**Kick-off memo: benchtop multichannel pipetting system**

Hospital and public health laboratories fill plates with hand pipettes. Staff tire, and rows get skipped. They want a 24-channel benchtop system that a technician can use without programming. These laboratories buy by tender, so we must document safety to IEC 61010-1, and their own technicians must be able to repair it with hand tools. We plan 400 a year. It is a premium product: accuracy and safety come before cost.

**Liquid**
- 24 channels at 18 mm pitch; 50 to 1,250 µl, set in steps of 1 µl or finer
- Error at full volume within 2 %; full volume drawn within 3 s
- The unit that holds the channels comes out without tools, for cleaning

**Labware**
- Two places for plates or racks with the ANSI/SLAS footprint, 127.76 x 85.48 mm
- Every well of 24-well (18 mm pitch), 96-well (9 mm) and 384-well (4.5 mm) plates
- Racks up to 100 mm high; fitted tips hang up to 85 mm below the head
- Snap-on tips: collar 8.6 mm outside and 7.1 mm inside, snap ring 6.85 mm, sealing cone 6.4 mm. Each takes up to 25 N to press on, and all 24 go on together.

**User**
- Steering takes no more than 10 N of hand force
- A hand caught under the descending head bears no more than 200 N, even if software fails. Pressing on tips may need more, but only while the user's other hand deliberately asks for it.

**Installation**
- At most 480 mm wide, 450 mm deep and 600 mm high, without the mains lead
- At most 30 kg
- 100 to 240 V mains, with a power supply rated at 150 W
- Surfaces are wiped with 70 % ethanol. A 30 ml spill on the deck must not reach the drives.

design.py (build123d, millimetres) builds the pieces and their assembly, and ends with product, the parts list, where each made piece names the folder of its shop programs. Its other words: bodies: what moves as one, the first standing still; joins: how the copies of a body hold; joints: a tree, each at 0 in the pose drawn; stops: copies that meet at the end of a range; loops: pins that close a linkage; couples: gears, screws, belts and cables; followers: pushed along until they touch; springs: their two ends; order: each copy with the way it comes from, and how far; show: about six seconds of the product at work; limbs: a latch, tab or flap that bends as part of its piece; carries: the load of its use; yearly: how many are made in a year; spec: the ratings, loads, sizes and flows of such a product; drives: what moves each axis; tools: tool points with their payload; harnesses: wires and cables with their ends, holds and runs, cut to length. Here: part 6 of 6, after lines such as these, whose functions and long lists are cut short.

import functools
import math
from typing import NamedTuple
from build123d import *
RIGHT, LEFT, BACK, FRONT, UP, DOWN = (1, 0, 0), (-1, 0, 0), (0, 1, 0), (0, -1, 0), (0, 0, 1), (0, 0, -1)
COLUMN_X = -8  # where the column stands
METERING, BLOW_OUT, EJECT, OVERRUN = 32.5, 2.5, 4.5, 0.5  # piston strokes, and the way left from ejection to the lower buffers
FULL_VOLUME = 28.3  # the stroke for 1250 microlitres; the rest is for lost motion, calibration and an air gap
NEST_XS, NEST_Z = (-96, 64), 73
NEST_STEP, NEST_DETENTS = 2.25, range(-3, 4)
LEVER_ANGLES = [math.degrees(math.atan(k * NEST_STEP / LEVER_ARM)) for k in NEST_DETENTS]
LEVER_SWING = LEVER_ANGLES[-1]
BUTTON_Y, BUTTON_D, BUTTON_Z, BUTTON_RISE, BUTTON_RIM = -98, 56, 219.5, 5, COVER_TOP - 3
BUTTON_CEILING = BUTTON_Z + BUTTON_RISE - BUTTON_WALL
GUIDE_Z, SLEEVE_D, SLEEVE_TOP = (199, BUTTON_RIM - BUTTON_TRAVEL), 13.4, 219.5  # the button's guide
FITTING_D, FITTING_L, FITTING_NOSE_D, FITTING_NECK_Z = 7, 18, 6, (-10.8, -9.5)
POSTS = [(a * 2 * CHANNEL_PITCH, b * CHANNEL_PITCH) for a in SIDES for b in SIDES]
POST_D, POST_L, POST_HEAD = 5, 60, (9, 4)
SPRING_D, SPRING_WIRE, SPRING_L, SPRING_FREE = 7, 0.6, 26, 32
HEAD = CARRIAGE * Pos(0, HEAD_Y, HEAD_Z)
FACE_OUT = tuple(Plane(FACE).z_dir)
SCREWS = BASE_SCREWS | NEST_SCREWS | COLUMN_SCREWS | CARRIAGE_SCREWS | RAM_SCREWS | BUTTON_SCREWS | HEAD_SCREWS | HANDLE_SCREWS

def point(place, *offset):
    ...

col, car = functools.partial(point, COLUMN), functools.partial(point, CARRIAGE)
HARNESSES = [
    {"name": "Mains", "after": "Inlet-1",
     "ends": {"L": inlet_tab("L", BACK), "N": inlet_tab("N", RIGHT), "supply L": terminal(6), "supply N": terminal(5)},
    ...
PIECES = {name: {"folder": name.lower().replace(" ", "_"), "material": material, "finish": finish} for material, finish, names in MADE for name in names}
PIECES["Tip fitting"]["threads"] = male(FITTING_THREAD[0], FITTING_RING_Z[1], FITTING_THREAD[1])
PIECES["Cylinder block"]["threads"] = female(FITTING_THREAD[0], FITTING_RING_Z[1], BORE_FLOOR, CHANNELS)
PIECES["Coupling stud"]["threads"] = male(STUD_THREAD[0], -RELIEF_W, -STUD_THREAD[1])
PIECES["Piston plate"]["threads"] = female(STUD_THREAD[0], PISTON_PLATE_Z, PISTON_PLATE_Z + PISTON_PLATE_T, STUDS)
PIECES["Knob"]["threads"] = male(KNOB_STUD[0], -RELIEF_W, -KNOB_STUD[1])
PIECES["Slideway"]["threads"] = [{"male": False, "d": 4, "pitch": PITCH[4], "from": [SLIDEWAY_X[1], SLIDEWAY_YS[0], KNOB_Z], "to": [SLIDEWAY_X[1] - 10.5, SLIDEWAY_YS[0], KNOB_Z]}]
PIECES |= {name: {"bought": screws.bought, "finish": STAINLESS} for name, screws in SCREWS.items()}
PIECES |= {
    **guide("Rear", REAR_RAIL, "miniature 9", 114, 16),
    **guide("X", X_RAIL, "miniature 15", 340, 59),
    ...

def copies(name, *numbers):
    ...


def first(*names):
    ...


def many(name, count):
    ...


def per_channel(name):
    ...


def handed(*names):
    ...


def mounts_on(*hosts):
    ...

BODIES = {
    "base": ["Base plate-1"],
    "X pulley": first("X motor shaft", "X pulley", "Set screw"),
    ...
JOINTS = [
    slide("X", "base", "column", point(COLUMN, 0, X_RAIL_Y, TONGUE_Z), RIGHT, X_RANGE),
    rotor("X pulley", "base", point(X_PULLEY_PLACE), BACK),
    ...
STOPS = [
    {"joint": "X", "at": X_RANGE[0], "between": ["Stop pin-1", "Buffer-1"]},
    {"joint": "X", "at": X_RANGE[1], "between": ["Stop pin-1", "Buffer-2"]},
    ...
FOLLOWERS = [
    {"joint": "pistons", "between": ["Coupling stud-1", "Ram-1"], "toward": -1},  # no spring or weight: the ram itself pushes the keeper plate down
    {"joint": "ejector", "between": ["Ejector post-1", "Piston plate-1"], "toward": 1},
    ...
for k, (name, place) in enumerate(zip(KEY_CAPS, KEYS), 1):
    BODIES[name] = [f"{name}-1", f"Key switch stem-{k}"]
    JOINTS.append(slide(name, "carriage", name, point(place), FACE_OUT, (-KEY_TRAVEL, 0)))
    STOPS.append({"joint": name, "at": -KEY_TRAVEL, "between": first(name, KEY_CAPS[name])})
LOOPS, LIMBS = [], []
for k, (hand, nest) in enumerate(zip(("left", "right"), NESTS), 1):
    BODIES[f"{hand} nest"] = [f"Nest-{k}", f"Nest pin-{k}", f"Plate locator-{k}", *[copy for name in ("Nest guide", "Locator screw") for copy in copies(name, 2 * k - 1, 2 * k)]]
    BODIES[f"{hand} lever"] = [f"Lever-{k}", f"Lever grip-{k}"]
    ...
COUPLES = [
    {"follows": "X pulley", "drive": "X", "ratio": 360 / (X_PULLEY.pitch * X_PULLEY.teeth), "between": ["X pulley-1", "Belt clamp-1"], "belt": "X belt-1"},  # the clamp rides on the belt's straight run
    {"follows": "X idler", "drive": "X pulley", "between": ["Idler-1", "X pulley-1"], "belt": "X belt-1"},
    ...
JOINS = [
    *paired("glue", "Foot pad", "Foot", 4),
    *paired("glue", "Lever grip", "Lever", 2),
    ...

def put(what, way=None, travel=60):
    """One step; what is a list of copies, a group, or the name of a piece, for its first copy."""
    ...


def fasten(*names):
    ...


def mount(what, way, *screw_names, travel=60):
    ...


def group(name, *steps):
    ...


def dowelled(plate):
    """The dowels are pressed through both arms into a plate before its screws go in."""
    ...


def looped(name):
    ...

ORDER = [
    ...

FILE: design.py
    put("Z energy chain", FRONT),
    *mount("Earth lock washer", UP, "Earth screw", travel=20),
    *mount(["Earth lock washer-2"], BACK, "Supply earth screw"),
    *mount(["Earth lock washer-9"], BACK, "Bond screw"),
    *mount("Inlet bracket", BACK, "Inlet bracket screw"),
    put("Inlet", BACK),
    group("front skin",
          put("Front panel"),
          put(many("Panel stud", 2), FRONT, 20),
          put("Apron", BACK, 30),
          put(many("Panel lock washer", 2), BACK, 30),
          put(many("Apron nut", 2), BACK, 30)),
    put("@front skin", FRONT),
    *mount(copies("Earth lock washer", 3, 4), UP, "Apron screw", travel=20),
    {"put": ["X belt-1"], "in_place": "threaded"},  # under the tongue and round both pulleys
    *mount("Belt clamp", UP, "Belt clamp screw"),
    group("ram", put("Ram"), put(many("Ram rod", 2), UP), put(["Flag pin-2"], UP), *mount(first("P screw", "P nut"), UP, "P nut screw")),
    group("P motor unit",
          put("P motor plate"),
          *mount(first("P motor", "P motor shaft"), DOWN, "P motor screw"),
          put("P motor pulley", UP),
          put(["Set screw-3"], RIGHT, 30)),
    group("piston drive",
          put("Drive plate"),
          put(many("Ram bush", 2), UP),
          put(["P bearing outer-1", "P bearing inner-1"], UP),
          put(["P bearing outer-2", "P bearing inner-2"], UP),
          *mount("P bearing cap", UP, "P bearing cap screw"),
          put(["Buffer-5"], DOWN),
          *mount(["Home sensor-3"], DOWN, "P home screw"),
          put("@ram", DOWN),
          put(many("Ram buffer", 2), UP, 20),
          *mount(many("Ram washer", 2), UP, "Ram rod screw", travel=20),
          put("P lock nut", UP),
          put("P pulley", UP),
          put(["Set screw-2"], RIGHT, 20),
          *mount("@P motor unit", FRONT, "P mount screw"),
          looped("P belt"),
          *mount("Back plate", BACK, "Drive plate screw"),
          put(copies("Slideway dowel", 1, 2), FRONT, 20),
          *mount("Slideway", FRONT, "Rear slideway screw"),
          *mount(first("Door switch", "Door switch plunger"), RIGHT, "Door switch screw")),
    put(many("Arm", 2), FRONT),
    *dowelled("slider"),
    *fasten(*handed("slider")),
    put("@piston drive", DOWN, 190),
    *dowelled("back"),
    *fasten(*handed("back", "drive")),
    group("front frame",
          put("Front plate"),
          put(copies("Slideway dowel", 3, 4), BACK, 20),
          *mount("Front slideway", BACK, "Front slideway screw"),
          *mount("Light board", DOWN, "Light board screw"),
          *mount("Sensor beam", FRONT, "Beam screw"),
          put("Stem dowel", UP),
          put(["Strain gauge-1"], UP, 20),
          put(["Strain gauge-2"], RIGHT, 20)),
    put("@front frame", DOWN, 110),
    *dowelled("front"),
    *fasten(*handed("front")),
    *mount("Stop bar", LEFT, "Stop bar screw"),
    *mount("Head contacts", LEFT, "Contact screw"),
    {"put": ["Nose-1"], "path": [(0, 0, 45), (0, -110, 0)]},
    *fasten("Nose screw"),
    put(mounts_on("Front plate"), FRONT),
    put(mounts_on("Arm"), LEFT),
    group("keypad",
          put("Handle board"),
          *[put([f"Key switch-{k}", f"Key switch stem-{k}"], FACE_OUT) for k in (1, 2, 3)],
          put("Display", FACE_OUT),
          put("OK key", FACE_OUT),
          put("Touch wheel", FACE_OUT)),
    group("handle",
          put("Front shell"),
          put("Fascia", FRONT),
          put("Window", FACE_OUT),
          *mount("@keypad", SCREWS["Handle board screw"].out, "Handle board screw"),
          put(first("Run key", "Eject button"), FACE_OUT),
          put("Stem", BACK),
          *mount("Rear shell", BACK, "Handle screw", "Shell screw"),
          put("Collar", DOWN)),
    put("@handle", UP),
    put("Stem nut", DOWN, 30),
    put(many("Carriage standoff", 4), UP),
    put("Carriage board", UP),
    put(first("Load switch", "Load switch stem"), UP),
    group("button", put("Button guide"), put("Button spring", UP), put("Load button", UP), *mount("Button washer", DOWN, "Button screw")),
    *mount("@button", UP, "Carriage board screw"),
    *mount("Chin plate", DOWN, "Chin screw"),
    group("deck",
          put("Deck plate"),
          *[group(f"support {k}", put([f"Deck support-{k}"]), put([f"Deck dowel-{k}"], DOWN, 20), put([f"Deck dowel-{k + 1}"], UP, 20)) for k in (1, 3)],
          put("@support 1", DOWN),
          put("@support 3", DOWN),
          *mount(["Deck support-2"], DOWN, "Deck screw"),
          put(many("Lever pivot", 2), UP),
          put("Deck housing", UP, 70),
          put(many("Slide pad", 2), UP),
          put(many("Pad screw", 4), UP, 30),
          put(many("Lever", 2), UP),
          put(["Lever grip-1"], LEFT, 20),
          put(["Lever grip-2"], RIGHT, 20),
          put(many("Nest", 2), UP),
          put(many("Nest guide", 4), DOWN),
          put(many("Guide cover", 4), DOWN, 20),
          put(many("Nest pin", 2), UP),
          put(many("Plate locator", 2), UP),
          put(copies("Locator screw", 1, 2), LEFT, 20),
          put(copies("Locator screw", 3, 4), RIGHT, 20),
          *[put([f"Detent-{k}", f"Detent ball-{k}"], DOWN) for k in (1, 2)]),
    *mount("@deck", UP, "Support screw", travel=70),
    put("Column shell", UP, 520),
    *mount(copies("Earth lock washer", 5, 6), LEFT, "Left shell screw", travel=20),
    *mount(copies("Earth lock washer", 7, 8), RIGHT, "Right shell screw", travel=20),
    *mount("Top cap", UP, "Cap screw"),
    put(["Cover standoff-1"], LEFT),
    put(["Cover standoff-2"], RIGHT),
    *mount("Carriage cover", UP, *handed("cover"), travel=240),
    group("head",
          put("Cylinder block"),
          put(per_channel("Fitting seal"), DOWN, 10),  # each is rolled onto its fitting and goes in with it
          put(per_channel("Tip fitting"), DOWN, 20),
          put(per_channel("Tip seal"), DOWN, 10),
          put(per_channel("Piston seal"), UP, 10),
          *mount("Seal plate", UP, "Seal plate screw", travel=70),
          put("Stripper plate", DOWN, 30),
          put(many("Ejector spring", 4), UP),
          put(many("Ejector post", 4), UP, 80),
          group("piston plate", put("Piston plate"), put(many("Head bush", 2), UP)),  # pressed flush on a flat anvil
          put("@piston plate", UP),
          put(many("Head rod", 2), UP, 90),  # through the bushes; the plate is raised to the rods' ends while their compound cures
          *mount(many("Rod washer", 2), UP, "Rod screw"),
          put(per_channel("Piston"), UP, 80),
          put("Keeper plate", UP),
          put(many("Coupling stud", 4), UP, 30),
          *mount("Identity board", LEFT, "Identity board screw")),
    put("@head", RIGHT, 170),
    group("door", put("Head clamp"), put(many("Door peg", 2), LEFT), put("Door", RIGHT)),
    put("@door", RIGHT),
    put("Knob", RIGHT, 30),
]

OVER_LEFT, OVER_RIGHT = (x + steps * NEST_STEP - COLUMN_X for x, steps in zip(NEST_XS, (2, 3)))  # from a 96-well plate to a 384-well plate

product = {
    "name": "Benchtop multichannel pipetting system with a 24-channel head",
    "yearly": 400,
    "pieces": PIECES,
    "bodies": BODIES,
    "joins": JOINS,
    "joints": JOINTS,
    "stops": STOPS,
    "loops": LOOPS,
    "limbs": LIMBS,
    "couples": COUPLES,
    "followers": FOLLOWERS,
    "springs": [{"copy": f"Ejector spring-{k}", "from": ["head", point(HEAD, x, y, POST_L - SPRING_L)], "to": ["ejector", point(HEAD, x, y, POST_L)]} for k, (x, y) in enumerate(POSTS, 1)]
    + [{"copy": "Button spring-1", "from": ["carriage", car(0, BUTTON_Y, GUIDE_Z[1])], "to": ["load button", car(0, BUTTON_Y, BUTTON_CEILING)]}],
    "drives": [
        {"joint": "X", "by": first("X motor", "X motor shaft"), "rated": 60, "peak": 70, "speed": 200},  # 0.6 N m on a pulley of 60 mm a turn; the driver limits the peak, to spare a trapped finger
        {"joint": "Z", "by": first("Z motor", "Z motor shaft"), "rated": 700, "peak": 1000, "speed": 90, "brake": True},  # 0.18 N m, 3 to 1, lead 4
        {"joint": "P", "by": first("P motor", "P motor shaft"), "rated": 400, "peak": 800, "speed": 12},  # 0.15 N m at 720 rpm, 2 to 1, lead 2
    ],
    "tools": [{"on": "Cylinder block-1", "at": point(HEAD, 0, 0, -FITTING_L), "payload_kg": 0.2}],
    "carries": [{"on": ["Nest-1"], "newtons": 700}],  # seating a rack of tips
    "harnesses": HARNESSES,
    "order": ORDER,
    "show": [
        {"move": {"X": OVER_LEFT, "left lever": LEVER_ANGLES[-2]}, "seconds": 0.7},
        {"move": {"Z": -125}, "seconds": 1.2},
        {"move": {"P": FULL_VOLUME}, "seconds": 0.9},
        {"move": {"Z": -70}, "seconds": 0.7},
        {"move": {"X": OVER_RIGHT, "right lever": LEVER_SWING}, "seconds": 1},
        {"move": {"Z": -125}, "seconds": 0.7},
        {"move": {"P": -BLOW_OUT}, "seconds": 0.9},
        {"move": {"Z": 0, "X": 0, "left lever": 0, "right lever": 0}, "seconds": 1.2},
        {"move": {"P": -BLOW_OUT - EJECT}, "seconds": 0.4},
        {"move": {"P": 0}, "seconds": 0.4},
    ],
    "spec": {"size": [420, None, 545], "grams": 25700, "volts": 230, "watts": 150},  # the top cap ends at 540; handle and load button stand 5 above it
}
